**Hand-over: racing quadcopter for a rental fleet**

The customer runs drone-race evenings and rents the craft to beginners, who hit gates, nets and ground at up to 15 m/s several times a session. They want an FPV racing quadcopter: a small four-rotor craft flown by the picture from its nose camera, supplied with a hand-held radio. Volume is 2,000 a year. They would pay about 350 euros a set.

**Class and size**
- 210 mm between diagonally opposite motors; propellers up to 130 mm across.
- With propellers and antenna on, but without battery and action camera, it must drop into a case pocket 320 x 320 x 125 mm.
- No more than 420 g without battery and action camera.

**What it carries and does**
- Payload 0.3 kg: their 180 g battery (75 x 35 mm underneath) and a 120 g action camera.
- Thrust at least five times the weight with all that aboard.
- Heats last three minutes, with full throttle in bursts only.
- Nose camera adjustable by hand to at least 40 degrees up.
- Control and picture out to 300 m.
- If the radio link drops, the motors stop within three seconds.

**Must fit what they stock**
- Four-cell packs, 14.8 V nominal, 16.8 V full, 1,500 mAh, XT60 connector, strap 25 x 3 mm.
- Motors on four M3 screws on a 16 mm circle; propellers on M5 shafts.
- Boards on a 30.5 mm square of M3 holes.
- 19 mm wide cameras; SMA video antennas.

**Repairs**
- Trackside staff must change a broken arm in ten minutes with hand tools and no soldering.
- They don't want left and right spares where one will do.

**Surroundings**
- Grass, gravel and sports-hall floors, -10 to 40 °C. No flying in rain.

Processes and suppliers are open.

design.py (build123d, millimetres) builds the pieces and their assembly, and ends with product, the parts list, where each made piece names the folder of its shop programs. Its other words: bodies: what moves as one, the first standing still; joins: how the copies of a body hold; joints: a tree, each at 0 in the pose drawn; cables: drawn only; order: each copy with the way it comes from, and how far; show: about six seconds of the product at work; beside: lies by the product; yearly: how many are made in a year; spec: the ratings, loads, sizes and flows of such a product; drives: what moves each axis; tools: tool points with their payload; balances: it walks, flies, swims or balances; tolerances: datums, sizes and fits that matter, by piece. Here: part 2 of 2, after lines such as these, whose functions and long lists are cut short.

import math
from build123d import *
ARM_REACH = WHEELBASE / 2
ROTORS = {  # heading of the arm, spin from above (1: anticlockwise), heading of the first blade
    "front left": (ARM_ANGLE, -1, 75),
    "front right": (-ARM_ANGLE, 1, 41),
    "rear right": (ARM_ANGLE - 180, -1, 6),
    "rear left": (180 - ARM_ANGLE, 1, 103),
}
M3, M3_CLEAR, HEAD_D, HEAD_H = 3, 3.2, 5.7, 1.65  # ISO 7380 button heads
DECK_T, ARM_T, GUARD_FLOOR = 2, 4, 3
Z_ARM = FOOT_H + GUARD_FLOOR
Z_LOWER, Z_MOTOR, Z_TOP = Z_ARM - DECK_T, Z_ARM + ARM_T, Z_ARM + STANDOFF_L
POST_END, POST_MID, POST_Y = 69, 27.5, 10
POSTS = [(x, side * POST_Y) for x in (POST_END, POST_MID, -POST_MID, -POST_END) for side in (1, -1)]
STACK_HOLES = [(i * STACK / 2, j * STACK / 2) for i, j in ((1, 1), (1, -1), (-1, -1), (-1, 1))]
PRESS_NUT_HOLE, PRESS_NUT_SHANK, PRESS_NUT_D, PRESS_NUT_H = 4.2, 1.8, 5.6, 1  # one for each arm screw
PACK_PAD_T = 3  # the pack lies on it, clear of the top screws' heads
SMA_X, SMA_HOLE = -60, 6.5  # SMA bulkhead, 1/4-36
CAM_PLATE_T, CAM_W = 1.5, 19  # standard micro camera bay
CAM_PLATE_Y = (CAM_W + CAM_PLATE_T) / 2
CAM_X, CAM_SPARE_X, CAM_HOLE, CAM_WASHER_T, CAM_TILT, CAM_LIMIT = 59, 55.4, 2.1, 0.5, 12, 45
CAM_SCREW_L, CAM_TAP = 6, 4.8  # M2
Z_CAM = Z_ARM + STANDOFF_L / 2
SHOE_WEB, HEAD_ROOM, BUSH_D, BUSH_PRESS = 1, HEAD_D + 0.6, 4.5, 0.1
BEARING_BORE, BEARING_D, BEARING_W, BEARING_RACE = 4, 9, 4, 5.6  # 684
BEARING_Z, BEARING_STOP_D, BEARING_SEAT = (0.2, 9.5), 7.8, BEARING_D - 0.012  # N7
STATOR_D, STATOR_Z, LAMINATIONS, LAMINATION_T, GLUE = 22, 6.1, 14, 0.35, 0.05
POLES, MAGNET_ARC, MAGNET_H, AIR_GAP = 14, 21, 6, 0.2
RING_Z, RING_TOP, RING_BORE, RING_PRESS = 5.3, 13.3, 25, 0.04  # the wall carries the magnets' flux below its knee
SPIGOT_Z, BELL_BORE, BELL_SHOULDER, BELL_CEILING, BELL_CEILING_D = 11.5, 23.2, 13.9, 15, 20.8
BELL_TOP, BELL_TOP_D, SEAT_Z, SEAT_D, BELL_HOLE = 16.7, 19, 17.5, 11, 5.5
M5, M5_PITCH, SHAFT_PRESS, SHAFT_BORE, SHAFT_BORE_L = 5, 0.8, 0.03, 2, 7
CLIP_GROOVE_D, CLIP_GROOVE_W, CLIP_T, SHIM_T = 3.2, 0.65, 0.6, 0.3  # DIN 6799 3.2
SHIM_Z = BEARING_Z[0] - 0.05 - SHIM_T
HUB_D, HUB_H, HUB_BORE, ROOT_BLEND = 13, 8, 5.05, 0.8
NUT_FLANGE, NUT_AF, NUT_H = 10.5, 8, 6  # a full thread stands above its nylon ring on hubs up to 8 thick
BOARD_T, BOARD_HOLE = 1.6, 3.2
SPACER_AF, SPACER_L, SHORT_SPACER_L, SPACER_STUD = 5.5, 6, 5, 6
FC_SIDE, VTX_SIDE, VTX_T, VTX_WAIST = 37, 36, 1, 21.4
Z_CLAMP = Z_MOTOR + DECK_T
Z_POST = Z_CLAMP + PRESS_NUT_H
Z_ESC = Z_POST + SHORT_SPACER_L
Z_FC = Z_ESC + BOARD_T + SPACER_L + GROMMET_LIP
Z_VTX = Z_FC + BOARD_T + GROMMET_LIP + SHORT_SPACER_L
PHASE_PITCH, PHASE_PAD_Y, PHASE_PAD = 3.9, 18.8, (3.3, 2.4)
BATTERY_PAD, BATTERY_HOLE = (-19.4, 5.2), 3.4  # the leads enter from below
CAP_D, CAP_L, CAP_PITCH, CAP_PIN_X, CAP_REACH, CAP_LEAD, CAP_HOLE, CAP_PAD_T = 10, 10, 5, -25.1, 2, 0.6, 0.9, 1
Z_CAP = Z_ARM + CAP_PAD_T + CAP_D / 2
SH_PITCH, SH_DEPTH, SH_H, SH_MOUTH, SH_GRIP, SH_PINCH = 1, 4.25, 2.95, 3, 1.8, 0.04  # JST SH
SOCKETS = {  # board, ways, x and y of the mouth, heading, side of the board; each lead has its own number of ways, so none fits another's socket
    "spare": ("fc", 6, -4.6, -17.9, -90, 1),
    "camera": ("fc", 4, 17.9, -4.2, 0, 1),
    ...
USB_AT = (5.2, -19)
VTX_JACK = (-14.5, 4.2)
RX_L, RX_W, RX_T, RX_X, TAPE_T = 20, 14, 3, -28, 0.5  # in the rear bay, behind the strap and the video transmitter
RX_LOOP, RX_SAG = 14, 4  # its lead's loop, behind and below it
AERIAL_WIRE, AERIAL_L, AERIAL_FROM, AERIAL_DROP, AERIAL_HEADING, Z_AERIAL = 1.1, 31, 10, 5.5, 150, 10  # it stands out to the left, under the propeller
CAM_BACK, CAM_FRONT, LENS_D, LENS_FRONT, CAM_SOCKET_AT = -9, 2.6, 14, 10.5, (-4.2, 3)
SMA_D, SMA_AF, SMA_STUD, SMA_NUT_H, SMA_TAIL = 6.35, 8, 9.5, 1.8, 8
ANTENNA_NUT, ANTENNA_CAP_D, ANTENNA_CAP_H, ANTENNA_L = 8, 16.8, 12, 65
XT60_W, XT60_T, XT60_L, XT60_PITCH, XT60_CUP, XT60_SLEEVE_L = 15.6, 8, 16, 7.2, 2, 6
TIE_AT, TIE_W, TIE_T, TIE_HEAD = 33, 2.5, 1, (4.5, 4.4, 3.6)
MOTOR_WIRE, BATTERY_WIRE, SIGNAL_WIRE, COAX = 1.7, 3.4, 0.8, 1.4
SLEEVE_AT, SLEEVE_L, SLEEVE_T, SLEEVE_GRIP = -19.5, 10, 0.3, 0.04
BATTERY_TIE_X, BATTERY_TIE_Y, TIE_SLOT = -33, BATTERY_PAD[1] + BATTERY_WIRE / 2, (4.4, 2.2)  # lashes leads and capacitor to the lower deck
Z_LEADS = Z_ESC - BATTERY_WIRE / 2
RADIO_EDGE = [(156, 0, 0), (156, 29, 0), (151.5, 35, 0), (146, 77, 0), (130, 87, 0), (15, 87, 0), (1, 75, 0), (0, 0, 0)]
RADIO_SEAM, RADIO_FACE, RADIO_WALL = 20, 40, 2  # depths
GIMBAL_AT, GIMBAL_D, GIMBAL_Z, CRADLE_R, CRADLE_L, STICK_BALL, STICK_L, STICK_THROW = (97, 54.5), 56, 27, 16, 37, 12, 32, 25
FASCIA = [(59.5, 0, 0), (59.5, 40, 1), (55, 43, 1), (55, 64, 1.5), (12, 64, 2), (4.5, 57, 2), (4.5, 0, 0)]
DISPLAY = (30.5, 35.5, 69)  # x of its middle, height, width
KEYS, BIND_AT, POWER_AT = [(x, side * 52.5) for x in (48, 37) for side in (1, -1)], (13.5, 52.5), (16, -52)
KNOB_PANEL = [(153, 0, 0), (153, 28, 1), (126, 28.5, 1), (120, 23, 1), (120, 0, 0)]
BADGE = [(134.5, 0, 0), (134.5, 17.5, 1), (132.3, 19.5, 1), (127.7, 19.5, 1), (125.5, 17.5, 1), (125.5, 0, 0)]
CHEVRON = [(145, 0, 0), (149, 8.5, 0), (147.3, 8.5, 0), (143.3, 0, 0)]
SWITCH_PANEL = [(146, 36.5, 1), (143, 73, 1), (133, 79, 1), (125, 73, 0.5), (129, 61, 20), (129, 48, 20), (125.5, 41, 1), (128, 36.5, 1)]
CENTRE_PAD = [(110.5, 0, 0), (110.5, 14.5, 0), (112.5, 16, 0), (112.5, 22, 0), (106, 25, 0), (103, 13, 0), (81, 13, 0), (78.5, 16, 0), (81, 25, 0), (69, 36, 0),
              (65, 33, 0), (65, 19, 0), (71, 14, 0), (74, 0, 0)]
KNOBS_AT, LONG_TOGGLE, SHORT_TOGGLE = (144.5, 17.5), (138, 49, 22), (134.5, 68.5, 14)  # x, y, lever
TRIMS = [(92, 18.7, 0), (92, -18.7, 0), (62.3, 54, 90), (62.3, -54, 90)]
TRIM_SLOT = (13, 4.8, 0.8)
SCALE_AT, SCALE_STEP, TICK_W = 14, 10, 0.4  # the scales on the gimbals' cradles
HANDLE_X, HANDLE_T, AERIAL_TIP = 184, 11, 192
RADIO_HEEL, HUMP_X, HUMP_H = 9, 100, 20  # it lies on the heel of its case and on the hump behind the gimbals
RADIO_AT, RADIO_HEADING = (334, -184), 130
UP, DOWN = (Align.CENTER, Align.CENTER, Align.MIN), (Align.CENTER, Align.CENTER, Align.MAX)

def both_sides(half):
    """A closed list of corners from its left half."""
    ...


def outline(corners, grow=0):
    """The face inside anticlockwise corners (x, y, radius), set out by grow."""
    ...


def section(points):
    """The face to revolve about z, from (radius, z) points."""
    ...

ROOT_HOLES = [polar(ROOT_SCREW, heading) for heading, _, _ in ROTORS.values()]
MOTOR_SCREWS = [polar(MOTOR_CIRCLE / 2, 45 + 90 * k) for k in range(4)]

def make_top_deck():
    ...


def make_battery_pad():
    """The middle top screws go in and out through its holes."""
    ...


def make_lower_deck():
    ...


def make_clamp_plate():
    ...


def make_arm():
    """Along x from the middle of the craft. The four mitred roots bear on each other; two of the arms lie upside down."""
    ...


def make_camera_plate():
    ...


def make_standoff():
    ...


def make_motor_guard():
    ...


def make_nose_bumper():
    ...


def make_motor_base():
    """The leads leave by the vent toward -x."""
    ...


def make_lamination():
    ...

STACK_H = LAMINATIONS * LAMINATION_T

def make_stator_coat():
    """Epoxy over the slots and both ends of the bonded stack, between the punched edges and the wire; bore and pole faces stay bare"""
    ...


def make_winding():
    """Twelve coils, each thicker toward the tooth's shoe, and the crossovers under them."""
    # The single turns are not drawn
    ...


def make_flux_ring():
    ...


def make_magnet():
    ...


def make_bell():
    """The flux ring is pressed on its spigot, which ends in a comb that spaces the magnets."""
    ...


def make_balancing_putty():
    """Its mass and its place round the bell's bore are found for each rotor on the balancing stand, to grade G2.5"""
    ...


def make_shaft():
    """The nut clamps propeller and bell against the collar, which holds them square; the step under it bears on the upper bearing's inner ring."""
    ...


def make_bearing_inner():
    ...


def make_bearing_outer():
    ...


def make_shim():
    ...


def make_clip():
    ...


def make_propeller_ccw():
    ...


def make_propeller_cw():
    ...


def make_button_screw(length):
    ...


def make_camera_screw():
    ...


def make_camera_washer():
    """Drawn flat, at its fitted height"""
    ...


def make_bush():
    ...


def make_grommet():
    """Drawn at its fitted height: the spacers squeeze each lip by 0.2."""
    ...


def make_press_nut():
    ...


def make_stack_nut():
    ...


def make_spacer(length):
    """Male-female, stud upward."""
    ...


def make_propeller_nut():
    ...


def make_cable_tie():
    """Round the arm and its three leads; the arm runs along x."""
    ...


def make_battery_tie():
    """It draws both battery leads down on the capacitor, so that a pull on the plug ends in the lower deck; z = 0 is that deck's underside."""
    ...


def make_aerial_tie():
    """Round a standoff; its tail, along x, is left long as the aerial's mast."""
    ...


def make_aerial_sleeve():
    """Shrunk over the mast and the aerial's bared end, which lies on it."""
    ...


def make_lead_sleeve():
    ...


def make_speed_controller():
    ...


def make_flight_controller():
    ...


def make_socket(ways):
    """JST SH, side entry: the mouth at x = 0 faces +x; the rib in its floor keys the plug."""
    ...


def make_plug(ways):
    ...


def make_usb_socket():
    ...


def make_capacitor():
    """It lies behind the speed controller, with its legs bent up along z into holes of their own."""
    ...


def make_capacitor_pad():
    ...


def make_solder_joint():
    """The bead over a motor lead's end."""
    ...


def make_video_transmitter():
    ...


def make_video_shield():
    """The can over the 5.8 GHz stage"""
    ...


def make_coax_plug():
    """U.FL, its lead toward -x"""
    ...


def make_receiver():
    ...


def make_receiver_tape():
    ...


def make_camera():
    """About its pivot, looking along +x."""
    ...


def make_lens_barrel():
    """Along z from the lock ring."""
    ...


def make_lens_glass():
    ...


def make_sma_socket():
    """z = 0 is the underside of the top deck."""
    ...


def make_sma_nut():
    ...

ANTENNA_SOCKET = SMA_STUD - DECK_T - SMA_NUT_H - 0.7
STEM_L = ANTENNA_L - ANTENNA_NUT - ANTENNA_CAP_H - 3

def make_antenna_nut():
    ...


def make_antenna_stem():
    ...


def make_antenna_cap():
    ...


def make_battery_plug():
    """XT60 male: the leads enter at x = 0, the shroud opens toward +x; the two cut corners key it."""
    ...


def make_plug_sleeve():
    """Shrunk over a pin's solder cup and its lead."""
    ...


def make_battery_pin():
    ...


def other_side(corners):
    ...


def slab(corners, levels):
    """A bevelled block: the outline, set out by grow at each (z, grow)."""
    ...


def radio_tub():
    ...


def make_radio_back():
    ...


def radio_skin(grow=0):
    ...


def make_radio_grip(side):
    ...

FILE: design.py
def make_radio_front():
    top = RADIO_FACE
    with BuildPart() as shell:
        add(radio_skin())
        add(slab(both_sides(RADIO_EDGE), [(RADIO_SEAM, -RADIO_WALL - 0.4), (top - 8, -RADIO_WALL - 0.4), (top - RADIO_WALL, -7)]), mode=Mode.SUBTRACT)
        add(slab([(x, y, 0) for x, y, _ in both_sides(FASCIA)], [(top - 2, 3), (top, 3), (top + 2, 1)]))
        add(slab([(x, y, 0) for x, y, _ in both_sides(KNOB_PANEL)], [(top - 4, 2.5), (top, 3.5), (top + 3, 1)]))
        add(slab(both_sides(CENTRE_PAD), [(top, 0.6), (top + 1.2, 0)]))
        with Locations(*[(GIMBAL_AT[0], side * GIMBAL_AT[1], top) for side in (1, -1)]):
            Cylinder(GIMBAL_D / 2 - 2, 12, mode=Mode.SUBTRACT)
        for x, y, heading in TRIMS:
            with BuildSketch(Plane.XY.offset(top)):
                with Locations(Pos(x, y) * Rot(0, 0, heading)):
                    RectangleRounded(*TRIM_SLOT[:2], 0.6)
                    with PolarLocations(TRIM_SLOT[0] / 2 + 1.4, 2):
                        RegularPolygon(1.2, 3)
            extrude(amount=-TRIM_SLOT[2], mode=Mode.SUBTRACT)
        with Locations((157.3, 0, top - 13)):
            Box(2.6, 34, 14)  # the aerial's foot
    return shell.part


def make_radio_aerial():
    stub = both_sides([(AERIAL_TIP, 0, 0), (AERIAL_TIP - 2.5, 6, 0), (158.6, 7.6, 0)])
    with BuildPart() as aerial:
        add(slab(stub, [(RADIO_FACE - 18, -1.5), (RADIO_FACE - 16, 0), (RADIO_FACE - 10, 0), (RADIO_FACE - 8, -1.5)]))
        add(slab(both_sides([(166.5, 5.5, 0), (160, 5.8, 0)]), [(RADIO_FACE - 8, 0), (RADIO_FACE - 6.5, -1)]))  # the step at its root
    return aerial.part


def make_radio_handle():
    bow = [(HANDLE_X, 0, 0), (HANDLE_X, 37, 0), (HANDLE_X + 1, 38, 0), (HANDLE_X + 1, 45, 1.5), (HANDLE_X - 8, 50, 0), (146, 60, 0), (146, 47.5, 0),
           (HANDLE_X - 7.5, 40.5, 0), (HANDLE_X - 9.5, 14, 20), (HANDLE_X - 8, 0, 0)]
    with BuildPart() as handle:
        add(slab(both_sides(bow), [(RADIO_SEAM - HANDLE_T, -1.2), (RADIO_SEAM - HANDLE_T + 2, 0), (RADIO_SEAM - 2, 0), (RADIO_SEAM, -1.2)]))
        add(radio_tub(), mode=Mode.SUBTRACT)
    return handle.part


def make_radio_fascia():
    with BuildPart() as fascia:
        with BuildSketch():
            add(outline(both_sides(FASCIA)))
            with Locations((DISPLAY[0], 0)):
                RectangleRounded(*DISPLAY[1:], 1, mode=Mode.SUBTRACT)
            with Locations(BIND_AT):
                Circle(7.2, mode=Mode.SUBTRACT)
            with Locations((POWER_AT[0] + 2, POWER_AT[1])):
                RectangleRounded(21.5, 10.4, 1, mode=Mode.SUBTRACT)
        extrude(amount=1)
    return fascia.part


def make_radio_display():
    with BuildPart() as display:
        with BuildSketch():
            RectangleRounded(*DISPLAY[1:], 1)
        extrude(amount=0.5)
    return display.part


def make_radio_plate(corners, thickness):
    with BuildPart() as plate:
        extrude(outline(corners), thickness)
    return plate.part


def make_radio_knob_panel():
    with BuildPart() as panel:
        add(make_radio_plate(both_sides(KNOB_PANEL), 0.8))
        with BuildSketch(Plane.XY.offset(0.8)):
            add(outline(both_sides(CHEVRON)))
        extrude(amount=-0.4, mode=Mode.SUBTRACT)
        add(slab(both_sides(BADGE), [(0.8, 1.6), (2, 0.8)]))  # the rim round the badge
        with BuildSketch(Plane.XY.offset(0.8)):
            add(outline(both_sides(BADGE), 0.05))
        extrude(amount=2, mode=Mode.SUBTRACT)
    return panel.part


def make_radio_badge():
    return make_radio_plate(both_sides(BADGE), 0.8)


def make_radio_key():
    with BuildPart() as key:
        add(slab([(2.3, -2.5, 1), (2.3, 6, 1), (-2.3, 2.5, 1), (-2.3, -6, 1)], [(0, -0.4), (0.5, 0), (1.5, 0), (2, -0.4)]))
    return key.part


def make_radio_bind_button():
    with BuildPart() as button:
        revolve(section([(0, 0), (7.1, 0), (7.1, 2), (6, 2), (5.3, 0.8), (0, 0.8)]), Axis.Z)
        with Locations((2, 0, 0)):
            Cylinder(3.3, 2.4, align=UP)
    return button.part


def make_radio_slider(length, width, height, pitch):
    """A ribbed thumb piece: the power switch and the trims."""
    with BuildPart() as slider:
        Box(length, width, height, align=UP)
        chamfer(slider.edges().filter_by(Axis.Y).group_by(Axis.Z)[-1], 1)
        with Locations((0, 0, height)), GridLocations(pitch, 0, int((length - 2) / pitch), 1):
            Box(pitch / 3, width, 0.5, align=DOWN, mode=Mode.SUBTRACT)
    return slider.part


def make_radio_knob():
    with BuildPart() as knob:
        revolve(section([(0, 0), (8.3, 0), (8.3, 1.2), (6.9, 2), (6.4, 10), (5.4, 11), (0, 11)]), Axis.Z)
        with Locations((0, 0, 3)), PolarLocations(7, 20):
            Cylinder(0.75, 9, align=UP, mode=Mode.SUBTRACT)
        with Locations((0, 4.2, 11)):
            Box(0.7, 3, 0.4, align=DOWN, mode=Mode.SUBTRACT)  # pointer
    return knob.part


def make_radio_toggle(lever):
    """A flat paddle in a bush, above a slotted ring nut."""
    with BuildPart() as toggle:
        Cylinder(4.5, 1.6, align=UP)
        with PolarLocations(4.5, 2):
            Box(1.6, 1.2, 1.6, align=UP, mode=Mode.SUBTRACT)
        Cylinder(3, 4.5, align=UP)
        foot = Plane(Pos(0, 0, 2.5) * Rot(0, 32, 0))
        for height, thick, wide in ((0, 2.4, 2.6), (lever, 2.2, 5)):
            with BuildSketch(foot.offset(height)):
                RectangleRounded(thick, wide, 0.8)
        loft()
    return toggle.part


def make_radio_strap_eye():
    with BuildPart() as eye:
        Box(29, 10.4, 2.5, align=UP)
        chamfer(eye.edges().group_by(Axis.Z)[-1], 0.8)
        with BuildSketch(Plane.XZ):
            add(outline([(13, 1, 0), (5, 9, 2), (-4, 9, 2), (-8, 1, 0)]))
            with Locations((0, 5)):
                Circle(2, mode=Mode.SUBTRACT)
        extrude(amount=2, both=True)
        with Locations((11, 0, 2.5)), GridLocations(1.8, 7.6, 3, 2):
            Box(0.7, 2.8, 0.6, align=DOWN, mode=Mode.SUBTRACT)  # ribs
    return eye.part


def make_gimbal():
    """About the stick's pivot: the dished bezel, with the trough in which the cradle rocks."""
    rim, face = GIMBAL_D / 2, RADIO_FACE - GIMBAL_Z
    with BuildPart() as gimbal:
        revolve(section([(0, -CRADLE_R - 2), (rim - 2, -CRADLE_R - 2), (rim - 2, face), (rim, face), (rim - 0.6, face + 3), (rim - 2, face + 3), (rim - 4.5, face - 4), (0, face - 4)]), Axis.Z)
        Cylinder(CRADLE_R + 0.15, CRADLE_L + 0.3, rotation=(90, 0, 0), mode=Mode.SUBTRACT)
        with Locations((0, 0, face - 4)), PolarLocations(19.5, 2):
            Box(6, 1, 0.4, align=DOWN, mode=Mode.SUBTRACT)  # centre ticks
    return gimbal.part


def make_cradle():
    with BuildPart() as cradle:
        Cylinder(CRADLE_R, CRADLE_L, rotation=(90, 0, 0))
        Sphere(STICK_BALL + 0.15, mode=Mode.SUBTRACT)
        with BuildSketch(Plane.XY.offset(6)):
            Circle(8.5)
        extrude(amount=CRADLE_R, taper=-18, mode=Mode.SUBTRACT)
        for side in (1, -1):
            with BuildSketch(Plane.XZ.offset(side * SCALE_AT)):
                Circle(CRADLE_R + 1)
                Circle(CRADLE_R - 0.3, mode=Mode.SUBTRACT)
            extrude(amount=side * TICK_W, mode=Mode.SUBTRACT)
            with BuildSketch(Plane.XZ.offset(side * SCALE_AT)):
                with PolarLocations(CRADLE_R, 7, 90 - 3 * SCALE_STEP, 7 * SCALE_STEP):
                    Rectangle(0.6, TICK_W)
            extrude(amount=side * 2.2, mode=Mode.SUBTRACT)
    return cradle.part


def make_stick():
    with BuildPart() as stick:
        Sphere(STICK_BALL)
        Cylinder(2, STICK_L - 10, align=UP)
    return stick.part


def make_stick_end():
    with BuildPart() as end:
        revolve(section([(0, 0), (3, 0), (4.2, 2), (4.2, 16), (3, 16), (1.5, 14.8), (0, 14.8)]), Axis.Z)
        with Locations((0, 0, 16)), PolarLocations(3.6, 8):
            Box(2, 1, 1, align=DOWN, mode=Mode.SUBTRACT)
    return end.part


# ================================================================ places
def socket_place(name):
    board, _, x, y, heading, side = SOCKETS[name]
    return Pos(x, y, {"fc": Z_FC, "esc": Z_ESC}[board] + BOARD_T * (side > 0)) * Rot(0, 0, heading) * Rot(90 - 90 * side, 0, 0)


def spot(place, *point):
    return (place * Pos(*point)).position


def way(place, *direction):
    return spot(place, *direction) - place.position


ARMS = [Pos(0, 0, Z_MOTOR) * Rot(0, 0, heading) for heading, _, _ in ROTORS.values()]
MOTORS = [arm * Pos(ARM_REACH, 0, 0) for arm in ARMS]
SPINS = [spin for _, spin, _ in ROTORS.values()]
BELLS = [motor * Rot(0, 0, blade - heading) for motor, (heading, _, blade) in zip(MOTORS, ROTORS.values())]
CAMERA = Pos(CAM_X, 0, Z_CAM) * Rot(0, -CAM_TILT, 0)
CAM_PIVOTS = [CAMERA * Rot(-90 * side, 0, 0) * Pos(0, 0, CAM_W / 2 + CAM_PLATE_T) for side in (1, -1)]
CAM_SOCKET = Pos(CAM_BACK, *CAM_SOCKET_AT) * Rot(0, 0, 180)
VTX_SOCKET = Pos(VTX_SIDE / 2, SOCKETS["video"][3], Z_VTX + VTX_T)
SMA = Pos(SMA_X, 0, Z_TOP)
ANTENNA = SMA * Pos(0, 0, SMA_STUD - ANTENNA_SOCKET)
RECEIVER = Pos(RX_X, 0, Z_TOP - TAPE_T)
MAST = Pos(-POST_MID, POST_Y, Z_AERIAL) * Rot(0, 0, AERIAL_HEADING)
PHASE_PADS = [((k - 2.5) * PHASE_PITCH, side * PHASE_PAD_Y) for side in (1, -1) for k in range(6)]
XT60_POSE = Rot(0, 0, -118) * Rot(0, 38, 0) * Rot(38, 0, 0)
XT60 = Pos(-82, -12, -(XT60_POSE * make_battery_plug()).bounding_box().min.Z) * XT60_POSE
BELOW = Rot(180, 0, 0)
RADIO = Pos(*RADIO_AT, 0) * Rot(0, 0, RADIO_HEADING) * Rot(0, -math.degrees(math.atan2(HUMP_H, HUMP_X - RADIO_HEEL)), 0) * Pos(-RADIO_HEEL, 0, 0)
FACE = RADIO * Pos(0, 0, RADIO_FACE)
GIMBALS = [RADIO * Pos(GIMBAL_AT[0], side * GIMBAL_AT[1], GIMBAL_Z) for side in (1, -1)]

if __name__ == "__main__":
    arm, camera_plate, standoff, guard = make_arm(), make_camera_plate(), make_standoff(), make_motor_guard()
    base, lamination, winding, sleeve = make_motor_base(), make_lamination(), make_winding(), make_lead_sleeve()
    bell, flux_ring, magnet, shaft = make_bell(), make_flux_ring(), make_magnet(), make_shaft()
    inner, outer, shim, clip = make_bearing_inner(), make_bearing_outer(), make_shim(), make_clip()
    ccw, cw, propeller_nut = make_propeller_ccw(), make_propeller_cw(), make_propeller_nut()
    screw_8, screw_10, screw_12, camera_screw = make_button_screw(8), make_button_screw(10), make_button_screw(12), make_camera_screw()
    press_nut, stack_nut, spacer, short_spacer = make_press_nut(), make_stack_nut(), make_spacer(SPACER_L), make_spacer(SHORT_SPACER_L)
    bush, grommet, stator_coat, putty, solder_joint = make_bush(), make_grommet(), make_stator_coat(), make_balancing_putty(), make_solder_joint()
    socket_5, socket_8, plug_4, plug_5, plug_8 = make_socket(5), make_socket(8), make_plug(4), make_plug(5), make_plug(8)
    tie, battery_pin, camera_washer = make_cable_tie(), make_battery_pin(), make_camera_washer()
    gimbal, cradle, stick, stick_end = make_gimbal(), make_cradle(), make_stick(), make_stick_end()
    key, knob, trim = make_radio_key(), make_radio_knob(), make_radio_slider(9, 4.2, 4 + TRIM_SLOT[2], 2.2)
    long_toggle, short_toggle = make_radio_toggle(LONG_TOGGLE[2]), make_radio_toggle(SHORT_TOGGLE[2])
    assembly = Compound(children=[
        Pos(0, 0, Z_LOWER) * make_lower_deck(),  # Lower deck-1
        Pos(0, 0, Z_TOP) * make_top_deck(),  # Top deck-1
        Pos(0, 0, Z_TOP + DECK_T) * make_battery_pad(),  # Battery pad-1
        Pos(0, 0, Z_MOTOR) * make_clamp_plate(),  # Clamp plate-1
        *[place * Pos(0, 0, -ARM_T / 2) * Rot(90 + 90 * spin, 0, 0) * arm for place, spin in zip(ARMS, SPINS)],  # Arm
        *[Pos(0, y, Z_CAM) * Rot(90, 0, 0) * camera_plate for y in (CAM_PLATE_Y, -CAM_PLATE_Y)],  # Camera plate
        *[Pos(x, y, Z_ARM) * standoff for x, y in POSTS],  # Standoff
        *[Pos(x, y, Z_LOWER - SHOE_WEB * (x == POST_END)) * BELOW * screw_8 for x, y in POSTS],  # Lower screw
        *[Pos(x, y, Z_TOP + DECK_T) * screw_8 for x, y in POSTS],  # Top screw
        *[Pos(x, y, Z_CLAMP) * press_nut for x, y in ROOT_HOLES + STACK_HOLES],  # Press nut
        *[Pos(x, y, Z_LOWER) * BELOW * screw_10 for x, y in ROOT_HOLES],  # Root screw
        *[Pos(x, y, Z_LOWER) * BELOW * screw_12 for x, y in STACK_HOLES],  # Stack screw
        Pos(0, 0, Z_ARM) * make_nose_bumper(),  # Nose bumper-1
        *[Pos(x, y, Z_LOWER - SHOE_WEB) * bush for x, y in POSTS[:2]],  # Bumper bush
        *[place * guard for place in MOTORS],  # Motor guard
        *[place * Pos(x, y, -ARM_T - SHOE_WEB) * bush for place in MOTORS for x, y in MOTOR_SCREWS],  # Guard bush
        *[place * Pos(x, y, -ARM_T - SHOE_WEB) * BELOW * screw_8 for place in MOTORS for x, y in MOTOR_SCREWS],  # Motor screw
        *[place * base for place in MOTORS],  # Motor base
        *[place * Pos(0, 0, STATOR_Z + k * LAMINATION_T) * lamination for place in MOTORS for k in range(LAMINATIONS)],  # Lamination
        *[place * Pos(0, 0, STATOR_Z + STACK_H / 2) * stator_coat for place in MOTORS],  # Stator coat
        *[place * Pos(0, 0, STATOR_Z + STACK_H / 2) * winding for place in MOTORS],  # Winding
        *[place * Pos(0, 0, z) * outer for place in MOTORS for z in BEARING_Z],  # Bearing outer ring
        *[place * Pos(0, 0, z) * inner for place in BELLS for z in BEARING_Z],  # Bearing inner ring
        *[place * shaft for place in BELLS],  # Shaft
        *[place * bell for place in BELLS],  # Bell
        *[place * flux_ring for place in BELLS],  # Flux ring
        *[place * Rot(0, 0, 360 * k / POLES) * magnet for place in BELLS for k in range(POLES)],  # Magnet
        *[place * putty for place in BELLS],  # Balancing putty
        *[place * Pos(0, 0, SHIM_Z) * shim for place in BELLS],  # Shim
        *[place * Pos(0, 0, SHIM_Z - CLIP_T) * clip for place in BELLS],  # Shaft clip
        *[place * Pos(0, 0, SEAT_Z + HUB_H / 2) * cw for place in BELLS[0::2]],  # Propeller CW
        *[place * Pos(0, 0, SEAT_Z + HUB_H / 2) * ccw for place in BELLS[1::2]],  # Propeller CCW
        *[place * Pos(0, 0, SEAT_Z + HUB_H) * propeller_nut for place in BELLS[0::2]],  # Black nut
        *[place * Pos(0, 0, SEAT_Z + HUB_H) * propeller_nut for place in BELLS[1::2]],  # Red nut
        *[place * Pos(SLEEVE_AT, 0, MOTOR_WIRE / 2 + SLEEVE_T) * sleeve for place in MOTORS],  # Lead sleeve
        *[place * Pos(TIE_AT, 0, 0) * tie for place in ARMS],  # Cable tie
        *[Pos(x, y, Z_POST) * short_spacer for x, y in STACK_HOLES],  # Stack post
        Pos(0, 0, Z_ESC) * make_speed_controller(),  # Speed controller-1
        Pos(0, 0, Z_FC) * make_flight_controller(),  # Flight controller-1
        *[Pos(x, y, Z_ESC + BOARD_T) * solder_joint for x, y in PHASE_PADS],  # Solder joint
        *[Pos(x, y, Z_ESC + BOARD_T) * spacer for x, y in STACK_HOLES],  # Board spacer
        *[Pos(x, y, Z_FC) * grommet for x, y in STACK_HOLES],  # Grommet
        *[Pos(x, y, Z_VTX - SHORT_SPACER_L) * short_spacer for x, y in STACK_HOLES],  # Top spacer
        Pos(0, 0, Z_VTX) * make_video_transmitter(),  # Video transmitter-1
        Pos(0, 0, Z_VTX + VTX_T) * make_video_shield(),  # Video shield-1
        VTX_SOCKET * socket_5,  # Video socket-1
        *[Pos(x, y, Z_VTX + VTX_T) * stack_nut for x, y in STACK_HOLES],  # Stack nut
        Pos(CAP_PIN_X, 0, Z_CAP) * make_capacitor(),  # Capacitor-1
        Pos(CAP_PIN_X - CAP_REACH - CAP_L / 2, 0, Z_ARM) * make_capacitor_pad(),  # Capacitor pad-1
        Pos(BATTERY_TIE_X, 0, Z_LOWER) * make_battery_tie(),  # Battery tie-1
        Pos(*USB_AT, Z_FC + BOARD_T) * Rot(0, 0, -90) * make_usb_socket(),  # USB socket-1
        socket_place("spare") * make_socket(6),  # Socket 6-way-1
        socket_place("receiver") * make_socket(3),  # Socket 3-way-1
        socket_place("camera") * make_socket(4),  # Socket 4-way-1
        socket_place("video") * socket_5,  # Socket 5-way-1
        *[socket_place(name) * socket_8 for name in ("motors", "command")],  # Socket 8-way
        socket_place("receiver") * make_plug(3),  # Plug 3-way-1
        *[place * plug_4 for place in (socket_place("camera"), CAMERA * CAM_SOCKET)],  # Plug 4-way
        *[place * plug_5 for place in (socket_place("video"), VTX_SOCKET)],  # Plug 5-way
        *[socket_place(name) * plug_8 for name in ("motors", "command")],  # Plug 8-way
        Pos(*VTX_JACK, Z_VTX + VTX_T) * make_coax_plug(),  # Coax plug-1
        Pos(RX_X, 0, Z_TOP) * make_receiver_tape(),  # Receiver tape-1
        RECEIVER * make_receiver(),  # Receiver-1
        MAST * make_aerial_tie(),  # Aerial tie-1
        MAST * make_aerial_sleeve(),  # Aerial sleeve-1
        CAMERA * make_camera(),  # Camera-1
        CAMERA * Pos(CAM_FRONT + 1.8, 0, 0) * Rot(0, 90, 0) * make_lens_barrel(),  # Lens barrel-1
        CAMERA * Pos(LENS_FRONT - 1.2, 0, 0) * Rot(0, 90, 0) * make_lens_glass(),  # Lens glass-1
        *[place * camera_washer for place in CAM_PIVOTS],  # Camera washer
        *[place * Pos(0, 0, CAM_WASHER_T) * camera_screw for place in CAM_PIVOTS],  # Camera screw
        SMA * make_sma_socket(),  # SMA socket-1
        SMA * Pos(0, 0, DECK_T) * make_sma_nut(),  # SMA nut-1
        ANTENNA * Rot(0, 0, 20) * make_antenna_nut(),  # Antenna nut-1
        ANTENNA * Pos(0, 0, ANTENNA_NUT) * make_antenna_stem(),  # Antenna stem-1
        ANTENNA * Pos(0, 0, ANTENNA_NUT + STEM_L) * make_antenna_cap(),  # Antenna cap-1
        XT60 * make_battery_plug(),  # Battery plug-1
        *[XT60 * Pos(0, side * XT60_PITCH / 2, 0) * battery_pin for side in (1, -1)],  # Battery pin
        XT60 * Pos(0, XT60_PITCH / 2, 0) * make_plug_sleeve(),  # Plus sleeve-1
        XT60 * Pos(0, -XT60_PITCH / 2, 0) * make_plug_sleeve(),  # Minus sleeve-1
        RADIO * make_radio_back(),  # Radio back-1
        RADIO * make_radio_front(),  # Radio front-1
        RADIO * make_radio_handle(),  # Radio handle-1
        RADIO * make_radio_aerial(),  # Radio aerial-1
        RADIO * make_radio_grip(1),  # Radio left grip-1
        RADIO * make_radio_grip(-1),  # Radio right grip-1
        FACE * Pos(0, 0, 2) * make_radio_fascia(),  # Radio fascia-1
        FACE * Pos(DISPLAY[0], 0, 2) * make_radio_display(),  # Radio display-1
        FACE * Pos(0, 0, 3) * make_radio_knob_panel(),  # Radio knob panel-1
        FACE * Pos(0, 0, 3.8) * make_radio_badge(),  # Radio badge-1
        FACE * make_radio_plate(SWITCH_PANEL, 0.6),  # Radio left panel-1
        FACE * make_radio_plate(other_side(SWITCH_PANEL), 0.6),  # Radio right panel-1
        *[FACE * Pos(x, y, 3) * (Pos(0, 0, 2) * Rot(180, 0, 0) if y < 0 else Pos()) * key for x, y in KEYS],  # Radio key
        FACE * Pos(*BIND_AT, 2) * make_radio_bind_button(),  # Radio bind button-1
        FACE * Pos(*POWER_AT, 2) * make_radio_slider(17, 10, 4, 1.5),  # Radio power switch-1
        *[FACE * Pos(x, y, -TRIM_SLOT[2]) * Rot(0, 0, heading) * trim for x, y, heading in TRIMS],  # Radio trim
        *[FACE * Pos(KNOBS_AT[0], side * KNOBS_AT[1], 3.8) * knob for side in (1, -1)],  # Radio knob
        *[FACE * Pos(LONG_TOGGLE[0], side * LONG_TOGGLE[1], 0.6) * long_toggle for side in (1, -1)],  # Radio long toggle
        *[FACE * Pos(SHORT_TOGGLE[0], side * SHORT_TOGGLE[1], 0.6) * short_toggle for side in (1, -1)],  # Radio short toggle
        FACE * Pos(92.5, 0, 1.2) * make_radio_strap_eye(),  # Radio strap eye-1
        *[place * gimbal for place in GIMBALS],  # Radio gimbal
        *[place * cradle for place in GIMBALS],  # Radio cradle
        *[place * stick for place in GIMBALS],  # Radio stick
        *[place * Pos(0, 0, STICK_L - 10) * stick_end for place in GIMBALS],  # Radio stick end
    ])


# ================================================================ product
def each(name, first, count):
    return [f"{name}-{first + k}" for k in range(count)]


def of_motor(name, i, count=1):
    return each(name, i * count + 1, count)


def thread(male, d, pitch, start, end):
    return {"male": male, "d": d, "pitch": pitch, "from": start, "to": end}


def stack_spacer(length):
    return {"bought": f"male-female hexagon standoff M3 x {length} + {SPACER_STUD}, nylon", "material": "nylon", "finish": "#e6e4d6 plastic", "grams": 0.17,
            "threads": [thread(False, M3, 0.5, [0, 0, 0], [0, 0, length - 1]), thread(True, M3, 0.5, [0, 0, length], [0, 0, length + SPACER_STUD])]}


def unit(name, material, finish, grams, **more):
    return {"bought": name, "material": material, "finish": finish, "grams": grams, **more}


def laminate_plate(folder):
    return {"folder": folder, "material": "phenolic laminate", "finish": "#26272a plastic"}


def alloy_plate(folder):
    return {"folder": folder, "material": "aluminium 7075-T6", "finish": "#26272a paint"}


def lock_nut(finish):
    return unit("flanged nylon-insert lock nut M5, low, 6 high, aluminium", "aluminium 7075-T6", finish, 0.5, threads=[thread(False, M5, M5_PITCH, [0, 0, 0], [0, 0, NUT_H])])


PROPELLERS = ["Propeller CW-1", "Propeller CCW-1", "Propeller CW-2", "Propeller CCW-2"]
TOP_SOCKETS = ["USB socket-1", "Socket 3-way-1", "Socket 4-way-1", "Socket 5-way-1", "Socket 6-way-1"]
NUTS = ["Black nut-1", "Red nut-1", "Black nut-2", "Red nut-2"]
VTX_UNIT = "video transmitter 5.8 GHz, 40 channels, 25 to 600 mW, 7 to 24 V, 30.5 mm holes"
CAMERA_UNIT = "FPV micro camera 19 mm, 1200 lines, 2.1 mm lens, 5 V 0.1 A"
ANTENNA_UNIT = "lollipop antenna 5.8 GHz, right-hand circular, SMA"
SMA_UNIT = "SMA bulkhead socket with nut and U.FL pigtail"
XT60_UNIT = "XT60 plug, male, 60 A, 180 A for seconds"
TIE_UNIT = "cable tie 2.5 x 100, nylon, 80 N"
SMA_PITCH = 25.4 / 36
CREAM, BLACK, GOLD = "#e9e4c8 plastic", "#1b1b1d plastic", "#d2a93c paint"

# The button screws (0.6 N m) go in with medium thread locker, which is no piece and no join here
# The camera screws go dry into the plastic case, locked by a nylon patch
pieces = {
    "Lower deck": alloy_plate("lower_deck"),
    "Top deck": laminate_plate("top_deck"),
    "Clamp plate": alloy_plate("clamp_plate"),
    "Arm": alloy_plate("arm"),
    "Camera plate": laminate_plate("camera_plate"),
    "Standoff": {"folder": "standoff", "material": "aluminium 6061-T6", "finish": "#b82a2e paint"},
    "Nose bumper": {"folder": "nose_bumper", "material": "TPU", "finish": "#a81c1e plastic"},
    "Motor guard": {"folder": "motor_guard", "material": "TPU", "finish": "#a81c1e plastic"},
    "Battery pad": {"folder": "battery_pad", "material": "TPU", "finish": "#26272a plastic"},
    "Motor base": {"folder": "motor_base", "material": "aluminium 6061-T6", "finish": "#a8283f paint"},
    "Lamination": {"folder": "lamination", "material": "electrical steel M270-35A", "finish": "steel"},
    "Shaft": {"folder": "shaft", "material": "stainless steel 420", "finish": "stainless steel"},
    "Bell": {"folder": "bell", "material": "aluminium 7075-T6", "finish": "#1d1d20 paint"},
    "Flux ring": {"folder": "flux_ring", "material": "mild steel S235", "finish": "#2c2c2f paint"},
    "Propeller CW": {"folder": "propeller_cw", "material": "PC", "finish": "#ff2a35 plastic"},
    "Propeller CCW": {"folder": "propeller_ccw", "material": "PC", "finish": "#ff2a35 plastic"},
    "Speed controller": {"folder": "speed_controller", "material": "FR4", "finish": BLACK},
    "Flight controller": {"folder": "flight_controller", "material": "FR4", "finish": BLACK},
    "Lower screw": {"bought": "ISO7380 M3x8", "finish": "blackened steel"},
    "Top screw": {"bought": "ISO7380 M3x8", "finish": "blackened steel"},
    "Root screw": {"bought": "ISO7380 M3x10", "finish": "blackened steel"},
    "Motor screw": {"bought": "ISO7380 M3x8", "finish": "blackened steel"},
    "Stack screw": {"bought": "ISO7380 M3x12", "finish": "blackened steel"},
    "Camera screw": {"bought": "ISO7045 M2x6", "finish": "blackened steel"},

    "Camera washer": unit("light wave spring washer 2.2 x 5 x 0.15, 0.8 high when free, 40 N at 0.5", "spring steel", "blackened steel", 0.02),
    "Press nut": unit("press nut M3, knurled shank, for a 4.2 hole in 2 mm plate", "steel", "zinc steel", 0.25,
                      threads=[thread(False, M3, 0.5, [0, 0, -PRESS_NUT_SHANK], [0, 0, PRESS_NUT_H])]),
    "Guard bush": unit("round spacer 3.2 x 4.5 x 1, plain, brass", "brass", "nickel", 0.07),
    "Bumper bush": unit("round spacer 3.2 x 4.5 x 1, plain, brass", "brass", "nickel", 0.07),
    "Stack nut": {"bought": "ISO4032 M3"},
    "Bearing outer ring": {"bought": "BEARING 684"},
    "Bearing inner ring": {"bought": "BEARING 684"},
    "Shaft clip": {"bought": "DIN6799 3.2"},
    "Shim": unit("shim washer 4 x 6 x 0.3, brass", "brass", "brass", 0.04),
    "Stator coat": unit("epoxy resin for slot insulation, class F, 0.15 thick", "resin", "#2f6b45 plastic", 0.2),
    "Winding": unit("enamelled copper wire 0.475 mm, class 200, 10 turns a tooth, three phases in delta", "copper", "copper", 3.8),
    "Balancing putty": unit("epoxy balancing putty", "resin", "#2f5fc0 plastic", 0.012),
    "Magnet": unit("arc magnet N52SH 6 x 4.3 x 1.3, nickel plated", "neodymium", "nickel", 0.25),
    "Black nut": lock_nut("#1d1d20 paint"),
    "Red nut": lock_nut("#b82a2e paint"),
    "Lead sleeve": unit("heat-shrink sleeve 6 mm", "polyolefin", BLACK, 0.1, flexible=True),
    "Cable tie": unit(TIE_UNIT, "pa66", "#ececec plastic", 0.15, flexible=True),
    "Battery tie": unit(TIE_UNIT, "pa66", BLACK, 0.2, flexible=True),
    "Aerial tie": unit(TIE_UNIT, "pa66", BLACK, 0.25, flexible=True),
    "Aerial sleeve": unit("heat-shrink sleeve 4 mm", "polyolefin", BLACK, 0.15, flexible=True),
    "Plus sleeve": unit("heat-shrink sleeve 6 mm", "polyolefin", "red plastic", 0.05, flexible=True),
    "Minus sleeve": unit("heat-shrink sleeve 6 mm", "polyolefin", BLACK, 0.05, flexible=True),
    "Solder joint": unit("lead-free solder SAC305", "tin", "nickel", 0.07),
    "Grommet": unit("flight controller grommet M3, silicone, for a 4 mm hole in a 1.6 board, lips 1 thick when free", "silicone", "#e6e4d6 plastic", 0.07, flexible=True),
    "Capacitor pad": unit("double-sided foam tape 1 mm", "foam", "dark grey plastic", 0.05),
    "Stack post": stack_spacer(SHORT_SPACER_L),
    "Board spacer": stack_spacer(SPACER_L),
    "Top spacer": stack_spacer(SHORT_SPACER_L),
    "Video transmitter": unit(VTX_UNIT, "FR4", "#9c1f1f plastic", 4.5),
    "Video shield": unit(VTX_UNIT, "nickel silver", "nickel", 2.3),
    "Video socket": unit(VTX_UNIT, "PA6", CREAM, 0.2),
    "Capacitor": unit("polymer electrolytic capacitor 470 uF 25 V, low ESR, 10 x 10, sleeved", "aluminium", BLACK, 1.3),
    "USB socket": unit("micro USB B socket", "stainless steel", "nickel", 0.3),
    "Socket 3-way": unit("JST SH socket, 3 ways, side entry", "PA6", CREAM, 0.08),
    "Socket 4-way": unit("JST SH socket, 4 ways, side entry", "PA6", CREAM, 0.1),
    "Socket 5-way": unit("JST SH socket, 5 ways, side entry", "PA6", CREAM, 0.12),
    "Socket 6-way": unit("JST SH socket, 6 ways, side entry", "PA6", CREAM, 0.15),
    "Socket 8-way": unit("JST SH socket, 8 ways, side entry", "PA6", CREAM, 0.2),
    "Plug 3-way": unit("JST SH plug, 3 ways, crimped", "PA6", "white plastic", 0.08),
    "Plug 4-way": unit("JST SH plug, 4 ways, crimped", "PA6", "white plastic", 0.1),
    "Plug 5-way": unit("JST SH plug, 5 ways, crimped", "PA6", "white plastic", 0.12),
    "Plug 8-way": unit("JST SH plug, 8 ways, crimped", "PA6", "white plastic", 0.2),
    "Coax plug": unit("U.FL plug, crimped", "brass", GOLD, 0.1),
    "Receiver tape": unit("double-sided foam tape 0.5 mm", "foam", "dark grey plastic", 0.1),
    "Receiver": unit("receiver 2.4 GHz, serial output, failsafe, 5 V 30 mA, sleeved, with a 75 mm coaxial aerial", "FR4", BLACK, 1.5),
    "Camera": unit(CAMERA_UNIT, "ABS", BLACK, 4.5, threads=[thread(False, 2, 0.4, [0, side * CAM_W / 2, 0], [0, side * (CAM_W / 2 - CAM_TAP), 0]) for side in (1, -1)]),
    "Lens barrel": unit(CAMERA_UNIT, "aluminium", "#25262b paint", 3.5),
    "Lens glass": unit(CAMERA_UNIT, "glass", "#1c2238 plastic", 0.06),
    "SMA socket": unit(SMA_UNIT, "brass", GOLD, 3, threads=[thread(True, SMA_D, SMA_PITCH, [0, 0, 0], [0, 0, SMA_STUD])]),
    "SMA nut": unit("SMA nut 1/4-36, brass", "brass", GOLD, 0.4, threads=[thread(False, SMA_D, SMA_PITCH, [0, 0, 0], [0, 0, SMA_NUT_H])]),
    "Antenna nut": unit(ANTENNA_UNIT, "brass", GOLD, 2.6, threads=[thread(False, SMA_D, SMA_PITCH, [0, 0, 0], [0, 0, ANTENNA_SOCKET])]),
    "Antenna stem": unit(ANTENNA_UNIT, "coaxial cable", BLACK, 3),
    "Antenna cap": unit(ANTENNA_UNIT, "PC", "#c4161f plastic", 3),
    "Battery plug": unit(XT60_UNIT, "PA6", "#e0b13a plastic", 1.4),
    "Battery pin": unit(XT60_UNIT, "brass", GOLD, 1.1),
}
RADIO_UNIT = "radio transmitter 2.4 GHz, six channels, two gimbals, display, 4 x AA"
CASE, SILVER, BLUE = "#2a2b2e plastic", "#c4c6c9 plastic", "#2b3fb5 plastic"
RADIO_PARTS = {  # copies, finish, grams
    "back": (1, CASE, 120), "front": (1, CASE, 125), "handle": (1, CASE, 13), "aerial": (1, BLACK, 4), "left grip": (1, "#3b3c3f plastic", 1.5),
    "right grip": (1, "#3b3c3f plastic", 1.5), "fascia": (1, "#4a4f58 plastic", 5), "display": (1, "#6f8a68 plastic", 3), "knob panel": (1, "#8f949b plastic", 1.5),
    "badge": (1, BLACK, 0.3), "left panel": (1, BLUE, 0.4), "right panel": (1, BLUE, 0.4), "key": (4, SILVER, 0.1), "bind button": (1, BLACK, 0.3),
    "power switch": (1, SILVER, 0.7), "trim": (4, SILVER, 0.2), "knob": (2, SILVER, 1.6), "long toggle": (2, "nickel", 2.5), "short toggle": (2, "nickel", 2),
    "strap eye": (1, SILVER, 3), "gimbal": (2, BLACK, 28), "cradle": (2, BLACK, 12), "stick": (2, BLACK, 6), "stick end": (2, "#b01832 paint", 2)}
RADIO_MATERIALS = {"display": "glass", "long toggle": "brass", "short toggle": "brass", "strap eye": "zinc", "stick end": "aluminium"}  # the rest is ABS
pieces.update({f"Radio {name}": unit(RADIO_UNIT, RADIO_MATERIALS.get(name, "ABS"), finish, grams) for name, (_, finish, grams) in RADIO_PARTS.items()})
RADIO_COPIES = [copy for name, (count, _, _) in RADIO_PARTS.items() for copy in each(f"Radio {name}", 1, count)]

bodies = {"frame": ["Lower deck-1"], "camera": ["Camera-1", "Lens barrel-1", "Lens glass-1", *each("Camera screw", 1, 2), *each("Camera washer", 1, 2), "Plug 4-way-2"]}
joints = [{"name": "camera tilt", "type": "hinge", "on": "frame", "moves": "camera", "at": [CAM_X, 0, Z_CAM], "axis": [0, -1, 0],
           "range": [1 - CAM_LIMIT - CAM_TILT, CAM_LIMIT - CAM_TILT], "holds_by": ["Camera-1", "Camera plate-1"]}]
# Inside the radio a friction leaf holds the throttle and springs centre the other three axes; its knobs, toggles, trims and keys are drawn fixed
for n, (place, along, across) in enumerate(zip(GIMBALS, ("throttle stick", "pitch stick"), ("yaw stick", "roll stick")), 1):
    bodies[along], bodies[across] = [f"Radio cradle-{n}"], [f"Radio stick-{n}", f"Radio stick end-{n}"]
    joints += [{"name": name, "type": "hinge", "on": on, "moves": name, "at": place.position, "axis": way(place, *axis), "range": [-STICK_THROW, STICK_THROW],
                "holds_by": [f"Radio cradle-{n}", f"Radio gimbal-{n}"] if name == "throttle stick" else "hand"}
               for name, on, axis in ((along, "frame", (0, 1, 0)), (across, along, (1, 0, 0)))]
drives, motor_steps = [], []
joins = [[copy, "Clamp plate-1", "press"] for copy in each("Press nut", 1, 8)] + [[copy, "Nose bumper-1", "press"] for copy in each("Bumper bush", 1, 2)]
joins += [[copy, "Flight controller-1", "solder"] for copy in (*TOP_SOCKETS, "Socket 8-way-1")]
joins += [[copy, "Speed controller-1", "solder"] for copy in ("Socket 8-way-2", "Capacitor-1", *each("Solder joint", 1, 12))]
joins += [[plug, socket, "press"] for plug, socket in zip(["Plug 3-way-1", *each("Plug 4-way", 1, 2), *each("Plug 5-way", 1, 2), *each("Plug 8-way", 1, 2)],
                                                          ["Socket 3-way-1", "Socket 4-way-1", "Camera-1", "Socket 5-way-1", "Video socket-1", *each("Socket 8-way", 1, 2)])]
joins += [["Receiver tape-1", "Top deck-1", "glue"], ["Receiver-1", "Receiver tape-1", "glue"], ["Capacitor pad-1", "Lower deck-1", "glue"]]
joins += [["Battery pad-1", "Top deck-1", "glue"]]
joins += [["Aerial tie-1", "Standoff-5", "tie"]]  # the battery tie is captive in its two slots
joins += [["Aerial sleeve-1", "Aerial tie-1", "press"], ["Plus sleeve-1", "Battery pin-1", "press"], ["Minus sleeve-1", "Battery pin-2", "press"]]  # shrunk on
joins += [["Coax plug-1", "Video transmitter-1", "press"]]  # it snaps into a groove of the jack that is too fine to draw


def put(copies, toward=(0, 0, 1), travel=30):
    return {"put": [copies] if isinstance(copies, str) else copies, "from": list(toward), "travel": travel}


UNDER = (0, 0, -1)
for i, name in enumerate(ROTORS):
    n = i + 1
    stack, magnets = of_motor("Lamination", i, LAMINATIONS), of_motor("Magnet", i, POLES)
    outers, inners = of_motor("Bearing outer ring", i, 2), of_motor("Bearing inner ring", i, 2)
    bodies[f"{name} rotor"] = [f"Bell-{n}", f"Shaft-{n}", f"Flux ring-{n}", f"Shim-{n}", f"Shaft clip-{n}", f"Balancing putty-{n}", PROPELLERS[i], NUTS[i], *magnets, *inners]
    joints.append({"name": name, "type": "hinge", "on": "frame", "moves": f"{name} rotor", "at": list(MOTORS[i].position), "axis": [0, 0, SPINS[i]]})
    # 2300 rpm/V gives 4.15 mN m/A: 22 A steady, 30 A peak, at which the propeller turns 27000 rpm and lifts about 10 N
    drives.append({"joint": name, "by": [f"Winding-{n}", f"Flux ring-{n}"], "rated": 0.09, "peak": 0.125, "speed": 27000 * 6, "brake": False})
    joins += [[copy, f"Motor base-{n}", "press"] for copy in outers] + [[copy, f"Motor base-{n}", "glue"] for copy in stack]
    joins += [[lower, upper, "glue"] for lower, upper in zip(stack, stack[1:])] + [[f"Stator coat-{n}", stack[0], "glue"], [f"Winding-{n}", f"Stator coat-{n}", "tie"]]
    joins += [[copy, f"Flux ring-{n}", "glue"] for copy in magnets] + [[f"Balancing putty-{n}", f"Bell-{n}", "glue"]]
    joins += [[copy, f"Bell-{n}", "press"] for copy in (f"Shaft-{n}", f"Flux ring-{n}")]
    joins += [[copy, f"Motor guard-{n}", "press"] for copy in (f"Arm-{n}", *of_motor("Guard bush", i, 4))] + [[f"Cable tie-{n}", f"Arm-{n}", "tie"]]
    motor_steps += [
        {"group": f"guard {n}", "steps": [{"put": [f"Motor guard-{n}"]}, put(of_motor("Guard bush", i, 4), travel=8)]},
        {"group": f"stator {n}", "steps": [{"put": stack[:1]}, *[put(copy, travel=5) for copy in stack[1:]],  # on a mandrel with the tube's flat, and baked
                                           {"put": [f"Stator coat-{n}"], "in_place": "poured"}, {"put": [f"Winding-{n}"], "in_place": "wound"}]},
        {"group": f"rotor {n}", "steps": [{"put": [f"Bell-{n}"]}, put(f"Shaft-{n}", UNDER), put(f"Flux ring-{n}", UNDER), put(magnets, UNDER),
                                          {"put": [f"Balancing putty-{n}"], "in_place": "poured"}]},  # on the balancing stand
        {"group": f"motor {n}", "steps": [
            {"put": [f"Motor base-{n}"]}, put([outers[0], inners[0]], UNDER, 10), put([outers[1], inners[1]], travel=10), put(f"@stator {n}", travel=15),
            put(f"@rotor {n}", travel=20), put(f"Shim-{n}", UNDER, 5), put(f"Shaft clip-{n}", way(BELLS[i], -1, 0, 0), 20)]}]

order = [
    *motor_steps,
    {"group": "clamp", "steps": [{"put": ["Clamp plate-1"]}, put(each("Press nut", 1, 8), travel=5)]},
    {"group": "bumper", "steps": [{"put": ["Nose bumper-1"]}, put(each("Bumper bush", 1, 2), travel=5)]},
    {"group": "speed controller", "steps": [{"put": ["Speed controller-1"]}, put("Socket 8-way-2", UNDER, 5),
                                            put(["Battery plug-1", *each("Battery pin", 1, 2)], travel=20),  # its leads are soldered and trimmed before the capacitor goes in
                                            {"put": ["Plus sleeve-1", "Minus sleeve-1"], "in_place": "threaded"}, put("Capacitor-1", UNDER, 10)]},
    {"group": "flight controller", "steps": [{"put": ["Flight controller-1"]}, put(TOP_SOCKETS, travel=5),
                                             put("Socket 8-way-1", UNDER, 5), put(each("Grommet", 1, 4), travel=5)]},
    {"group": "camera", "steps": [{"put": ["Camera-1", "Lens barrel-1", "Lens glass-1"]}, put("Plug 4-way-2", way(CAMERA, -1, 0, 0), 5),
                                  *[put(f"Camera {name}-{n}", (0, side, 0), 8) for n, side in ((1, 1), (2, -1)) for name in ("plate", "washer", "screw")]]},
    {"group": "top", "steps": [{"put": ["Top deck-1"]}, put("Battery pad-1", travel=5),
                               put("SMA socket-1", UNDER, 12), put("SMA nut-1", travel=10), put("Receiver tape-1", UNDER, 5), put("Receiver-1", UNDER, 5)]},
    {"put": ["Lower deck-1"]},
    *[put(f"Arm-{n}", travel=10) for n in (1, 2, 3, 4)],
    put("@clamp", travel=10),
    put(each("Root screw", 1, 4), UNDER, 15),
    put(each("Stack screw", 1, 4), UNDER, 15),
    put(each("Stack post", 1, 4), travel=10),
    *[step for n in (1, 2, 3, 4) for step in (put(f"@guard {n}", UNDER, 10), put(f"@motor {n}", travel=10), put(of_motor("Motor screw", n - 1, 4), UNDER, 15))],
    {"put": each("Lead sleeve", 1, 4), "in_place": "threaded"},
    put("Capacitor pad-1", travel=5),
    put("@speed controller", travel=20),
    put(each("Board spacer", 1, 4), travel=10),
    put(each("Solder joint", 1, 12), travel=5),
    {"put": [*each("Cable tie", 1, 4), "Battery tie-1"], "in_place": "tied"},
    put("@flight controller", travel=15),
    put(each("Top spacer", 1, 4), travel=10),
    put(["Video transmitter-1", "Video shield-1", "Video socket-1"], travel=10),
    put(each("Stack nut", 1, 4), travel=10),
    put(["Plug 8-way-1", "Plug 8-way-2", "Plug 4-way-1", "Plug 5-way-1", "Plug 5-way-2"], (1, 0, 0), 8),
    put("Plug 3-way-1", (-1, 0, 0), 8),
    put("Coax plug-1", travel=5),
    put("@camera", travel=10),
    put("@bumper", UNDER, 10),
    *[step for n in range(1, 9) for step in (put(f"Standoff-{n}", travel=10), put(f"Lower screw-{n}", UNDER, 12))],  # one hand holds the standoff for its screw
    {"put": ["Aerial tie-1"], "in_place": "tied"},
    put("@top", travel=15),
    put(each("Top screw", 1, 8), travel=12),
    put("Aerial sleeve-1", way(MAST, 1, 0, 0), 35),
    put(["Antenna nut-1", "Antenna stem-1", "Antenna cap-1"], travel=10),
    put(PROPELLERS, travel=20),
    put(NUTS, travel=12),
    put(RADIO_COPIES),
]


def lead(d, colour, corners, last_body="frame"):
    """A wire along straight runs between corners, bent to just over three diameters."""
    spots = [Vector(corner) for corner in corners]
    runs = [(b - a).normalized() for a, b in zip(spots, spots[1:])]
    through = [["frame", spots[0], runs[0]]]
    for corner, come, go in zip(spots[1:], runs, runs[1:]):
        reach = 3.3 * d * math.tan(math.radians(come.get_angle(go)) / 2)
        through += [["frame", corner - come * reach, come], ["frame", corner + go * reach, go]]
    if last_body != "frame":
        through = through[:-2]
    return {"d": d, "finish": f"{colour} plastic", "through": through + [[last_body, spots[-1], runs[-1]]]}


def motor_lead(i, k):
    sx, sy = (math.copysign(1, v) for v in tuple(MOTORS[i].position)[:2])
    pad, lane, z = (k + 0.5) * PHASE_PITCH, sx * sy * (1 - k) * MOTOR_WIRE, MOTOR_WIRE / 2 + SLEEVE_T
    on_pad = Z_ESC + BOARD_T + MOTOR_WIRE / 2
    return lead(MOTOR_WIRE, "black", [(sx * pad, sy * PHASE_PAD_Y, on_pad), (sx * (pad + 3.2), sy * (PHASE_PAD_Y + 5.6 - 0.45 * k), on_pad + 0.3 * k), spot(ARMS[i], TIE_AT - 4.2, lane, z),
                                      spot(MOTORS[i], -11, lane, z), spot(MOTORS[i], -8.3, lane, STATOR_Z - 1.2)])


def battery_lead(side, colour):
    (x, y), pin = BATTERY_PAD, -side * XT60_PITCH / 2
    return lead(BATTERY_WIRE, colour, [(x, side * y, Z_LEADS), (BATTERY_TIE_X - 6, side * y, Z_LEADS), (4 - POST_END, side * (y - 1.8), Z_LEADS + 3),
                                       spot(XT60, -10.3, pin, 0), spot(XT60, 0, pin, 0)])


def plug_tail(place, ways, k, back=0):
    return spot(place, SH_GRIP + back, (k - (ways - 1) / 2) * SH_PITCH, SH_H / 2)


def loop(first, second, ways, k, colour):
    """One wire of a harness between two plugs that lie above each other."""
    a, b = plug_tail(first, ways, k), plug_tail(second, ways, k)
    x = max(a.X, b.X) + 3.5
    return lead(SIGNAL_WIRE, colour, [a, (x, a.Y, a.Z), (x, b.Y, b.Z), b])


def camera_lead(k, colour):
    """It hangs in a loop, which pays out as the camera tilts."""
    start = plug_tail(socket_place("camera"), 4, k)
    end = [plug_tail(CAMERA * CAM_SOCKET, 4, 3 - k, back) for back in (6, 0)]
    return lead(SIGNAL_WIRE, colour, [start, (27, start.Y, start.Z), (29, start.Y, Z_CLAMP + 3), (36, start.Y, Z_CLAMP + 3), *end], "camera")


def receiver_lead(k, colour):
    """It lies in a loop under the top deck, which pays out when that deck is lifted off."""
    start, end = plug_tail(socket_place("receiver"), 3, k), spot(RECEIVER, -RX_L / 2, 0, -RX_T / 2)
    climb, turn, low = start.X - 3, end.X - RX_LOOP, end.Z - RX_T / 2 - RX_SAG
    corners = [(climb, start.Z), (climb - (low - start.Z), low), (turn, low), (turn, end.Z), (end.X, end.Z)]
    return lead(SIGNAL_WIRE, colour, [start, *[(x, start.Y, z) for x, z in corners]])


def aerial():
    """Screened from the receiver down the standoff; its last quarter wave lies bare in the sleeve, outside the frame."""
    on_mast, z = (TIE_W + AERIAL_WIRE) / 2, Z_TOP - TAPE_T - RX_T / 2
    foot = spot(MAST, AERIAL_DROP, 0, on_mast)
    return lead(AERIAL_WIRE, "black", [(foot.X, RX_W / 2, z), (foot.X, foot.Y, z), foot, spot(MAST, AERIAL_FROM + AERIAL_L, 0, on_mast)])


Z_JACK, Z_LOOP = Z_VTX + VTX_T + 1.4, Z_ARM + COAX / 2 + 0.1
# Rails and circuits:
#   VBAT  four LiPo cells, 14.8 V (16.8 V full), 4 x 30 A peak: XT60 plug, two 14 AWG leads, the speed controller's tab with 470 uF across it.
#         The board bears 4 x 22 A steadily, at which its 1.9 milliohm switches, shunts and copper lose about 15 W in the rotors' wash, and 4 x 30 A in bursts.
#         The XT60 bears 60 A steadily and 88 A for the one minute that the pack then lasts; hover takes 12 A.
#         The pack and its strap are payload, and as usual on racers there is no fuse.
#   Motors: each has a 30 A MOSFET bridge with gate driver and microcontroller on the speed controller, and three 20 AWG leads. Rotor angle is
#           read from the idle phase and braking is electric, so there are no encoders or brakes.
#   8-way harness: VBAT (1 A), ground, four DShot commands, the shunts' current signal and a spare telemetry wire, between the two boards.
#   5 V   step-down converter on the flight controller, 2 A: camera (0.1 A; 4-way lead with video and VBAT sense) and receiver (0.03 A; 3-way lead, and its coaxial aerial).
#   3.3 V from a step-down converter on the speed controller and a regulator on the flight controller: microcontrollers, gyro, barometer, overlay, log.
#   Video transmitter: VBAT (0.3 A), ground, video with overlay, video ground and control wire by a 5-way lead; coaxial pigtail to the SMA socket.
#   Stop: the radio's arming switch, or the loss of its signal, ends the DShot commands and all gates go low. The XT60 plug is the isolator.
#         A hard knock does the same, and the flight controller then keeps the motors off until the battery has been unplugged.
cables = [
    battery_lead(-1, "red"), battery_lead(1, "black"),
    *[motor_lead(i, k) for i in range(4) for k in range(3)],
    *[loop(socket_place("motors"), socket_place("command"), 8, k, colour) for k, colour in enumerate(("black", "red", *["white"] * 4, "yellow", "green"))],
    *[loop(socket_place("video"), VTX_SOCKET, 5, k, colour) for k, colour in enumerate(("red", "black", "yellow", "black", "green"))],
    *[camera_lead(k, colour) for k, colour in enumerate(("yellow", "blue", "black", "red"))],
    *[receiver_lead(k, colour) for k, colour in enumerate(("red", "black", "white"))],
    aerial(),
    lead(COAX, "black", [(VTX_JACK[0] - 3.5, VTX_JACK[1], Z_JACK), (-20, VTX_JACK[1], Z_JACK), (-44, 0, 25), (-44, 0, Z_LOOP), (-56, -7, Z_LOOP), (-68, -1, Z_LOOP),
                         (SMA_X, 0, 25), (SMA_X, 0, Z_TOP - SMA_TAIL)]),
]


# The motor's press fits are held to IT7 about their drawn sizes: the flux ring stays 0.02 to 0.06 tight on the bell, and the bearing seats are N7
tolerances = {
    "Bell": {"features": [{"at": [(RING_BORE + RING_PRESS) / 2, 0, (SPIGOT_Z + RING_TOP) / 2], "size": "js7"}]},
    "Flux ring": {"features": [{"at": [RING_BORE / 2, 0, (SPIGOT_Z + RING_TOP) / 2], "size": "JS7"}]},
    "Motor base": {"features": [{"at": [BEARING_SEAT / 2, 0, z + BEARING_W / 2], "size": "JS7"} for z in BEARING_Z]},
}


def spin_up(turns, seconds, sticks):
    return {"move": {**{name: 360 * turns for name in ROTORS}, **sticks}, "seconds": seconds, "steady": True}


product = {
    "name": "FPV racing quadcopter, 210 mm",
    "yearly": 2000,
    "pieces": pieces,
    "bodies": bodies,
    "joins": joins,
    "joints": joints,
    "drives": drives,
    "tools": [{"on": "Battery pad-1", "at": [0, 0, Z_TOP + DECK_T + PACK_PAD_T], "payload_kg": 0.3}],  # battery and action camera
    "balances": True,
    "beside": RADIO_COPIES,
    "cables": cables,
    "tolerances": tolerances,
    "order": order,
    "show": [{"move": {"camera tilt": 25, "throttle stick": -STICK_THROW}, "seconds": 1}, spin_up(1, 1.5, {"throttle stick": -10}),
             spin_up(5, 2, {"throttle stick": STICK_THROW, "pitch stick": 15}), spin_up(9, 2, {"roll stick": 20, "yaw stick": -20})],
    "spec": {"grams": 346, "volts": 16.8},
}
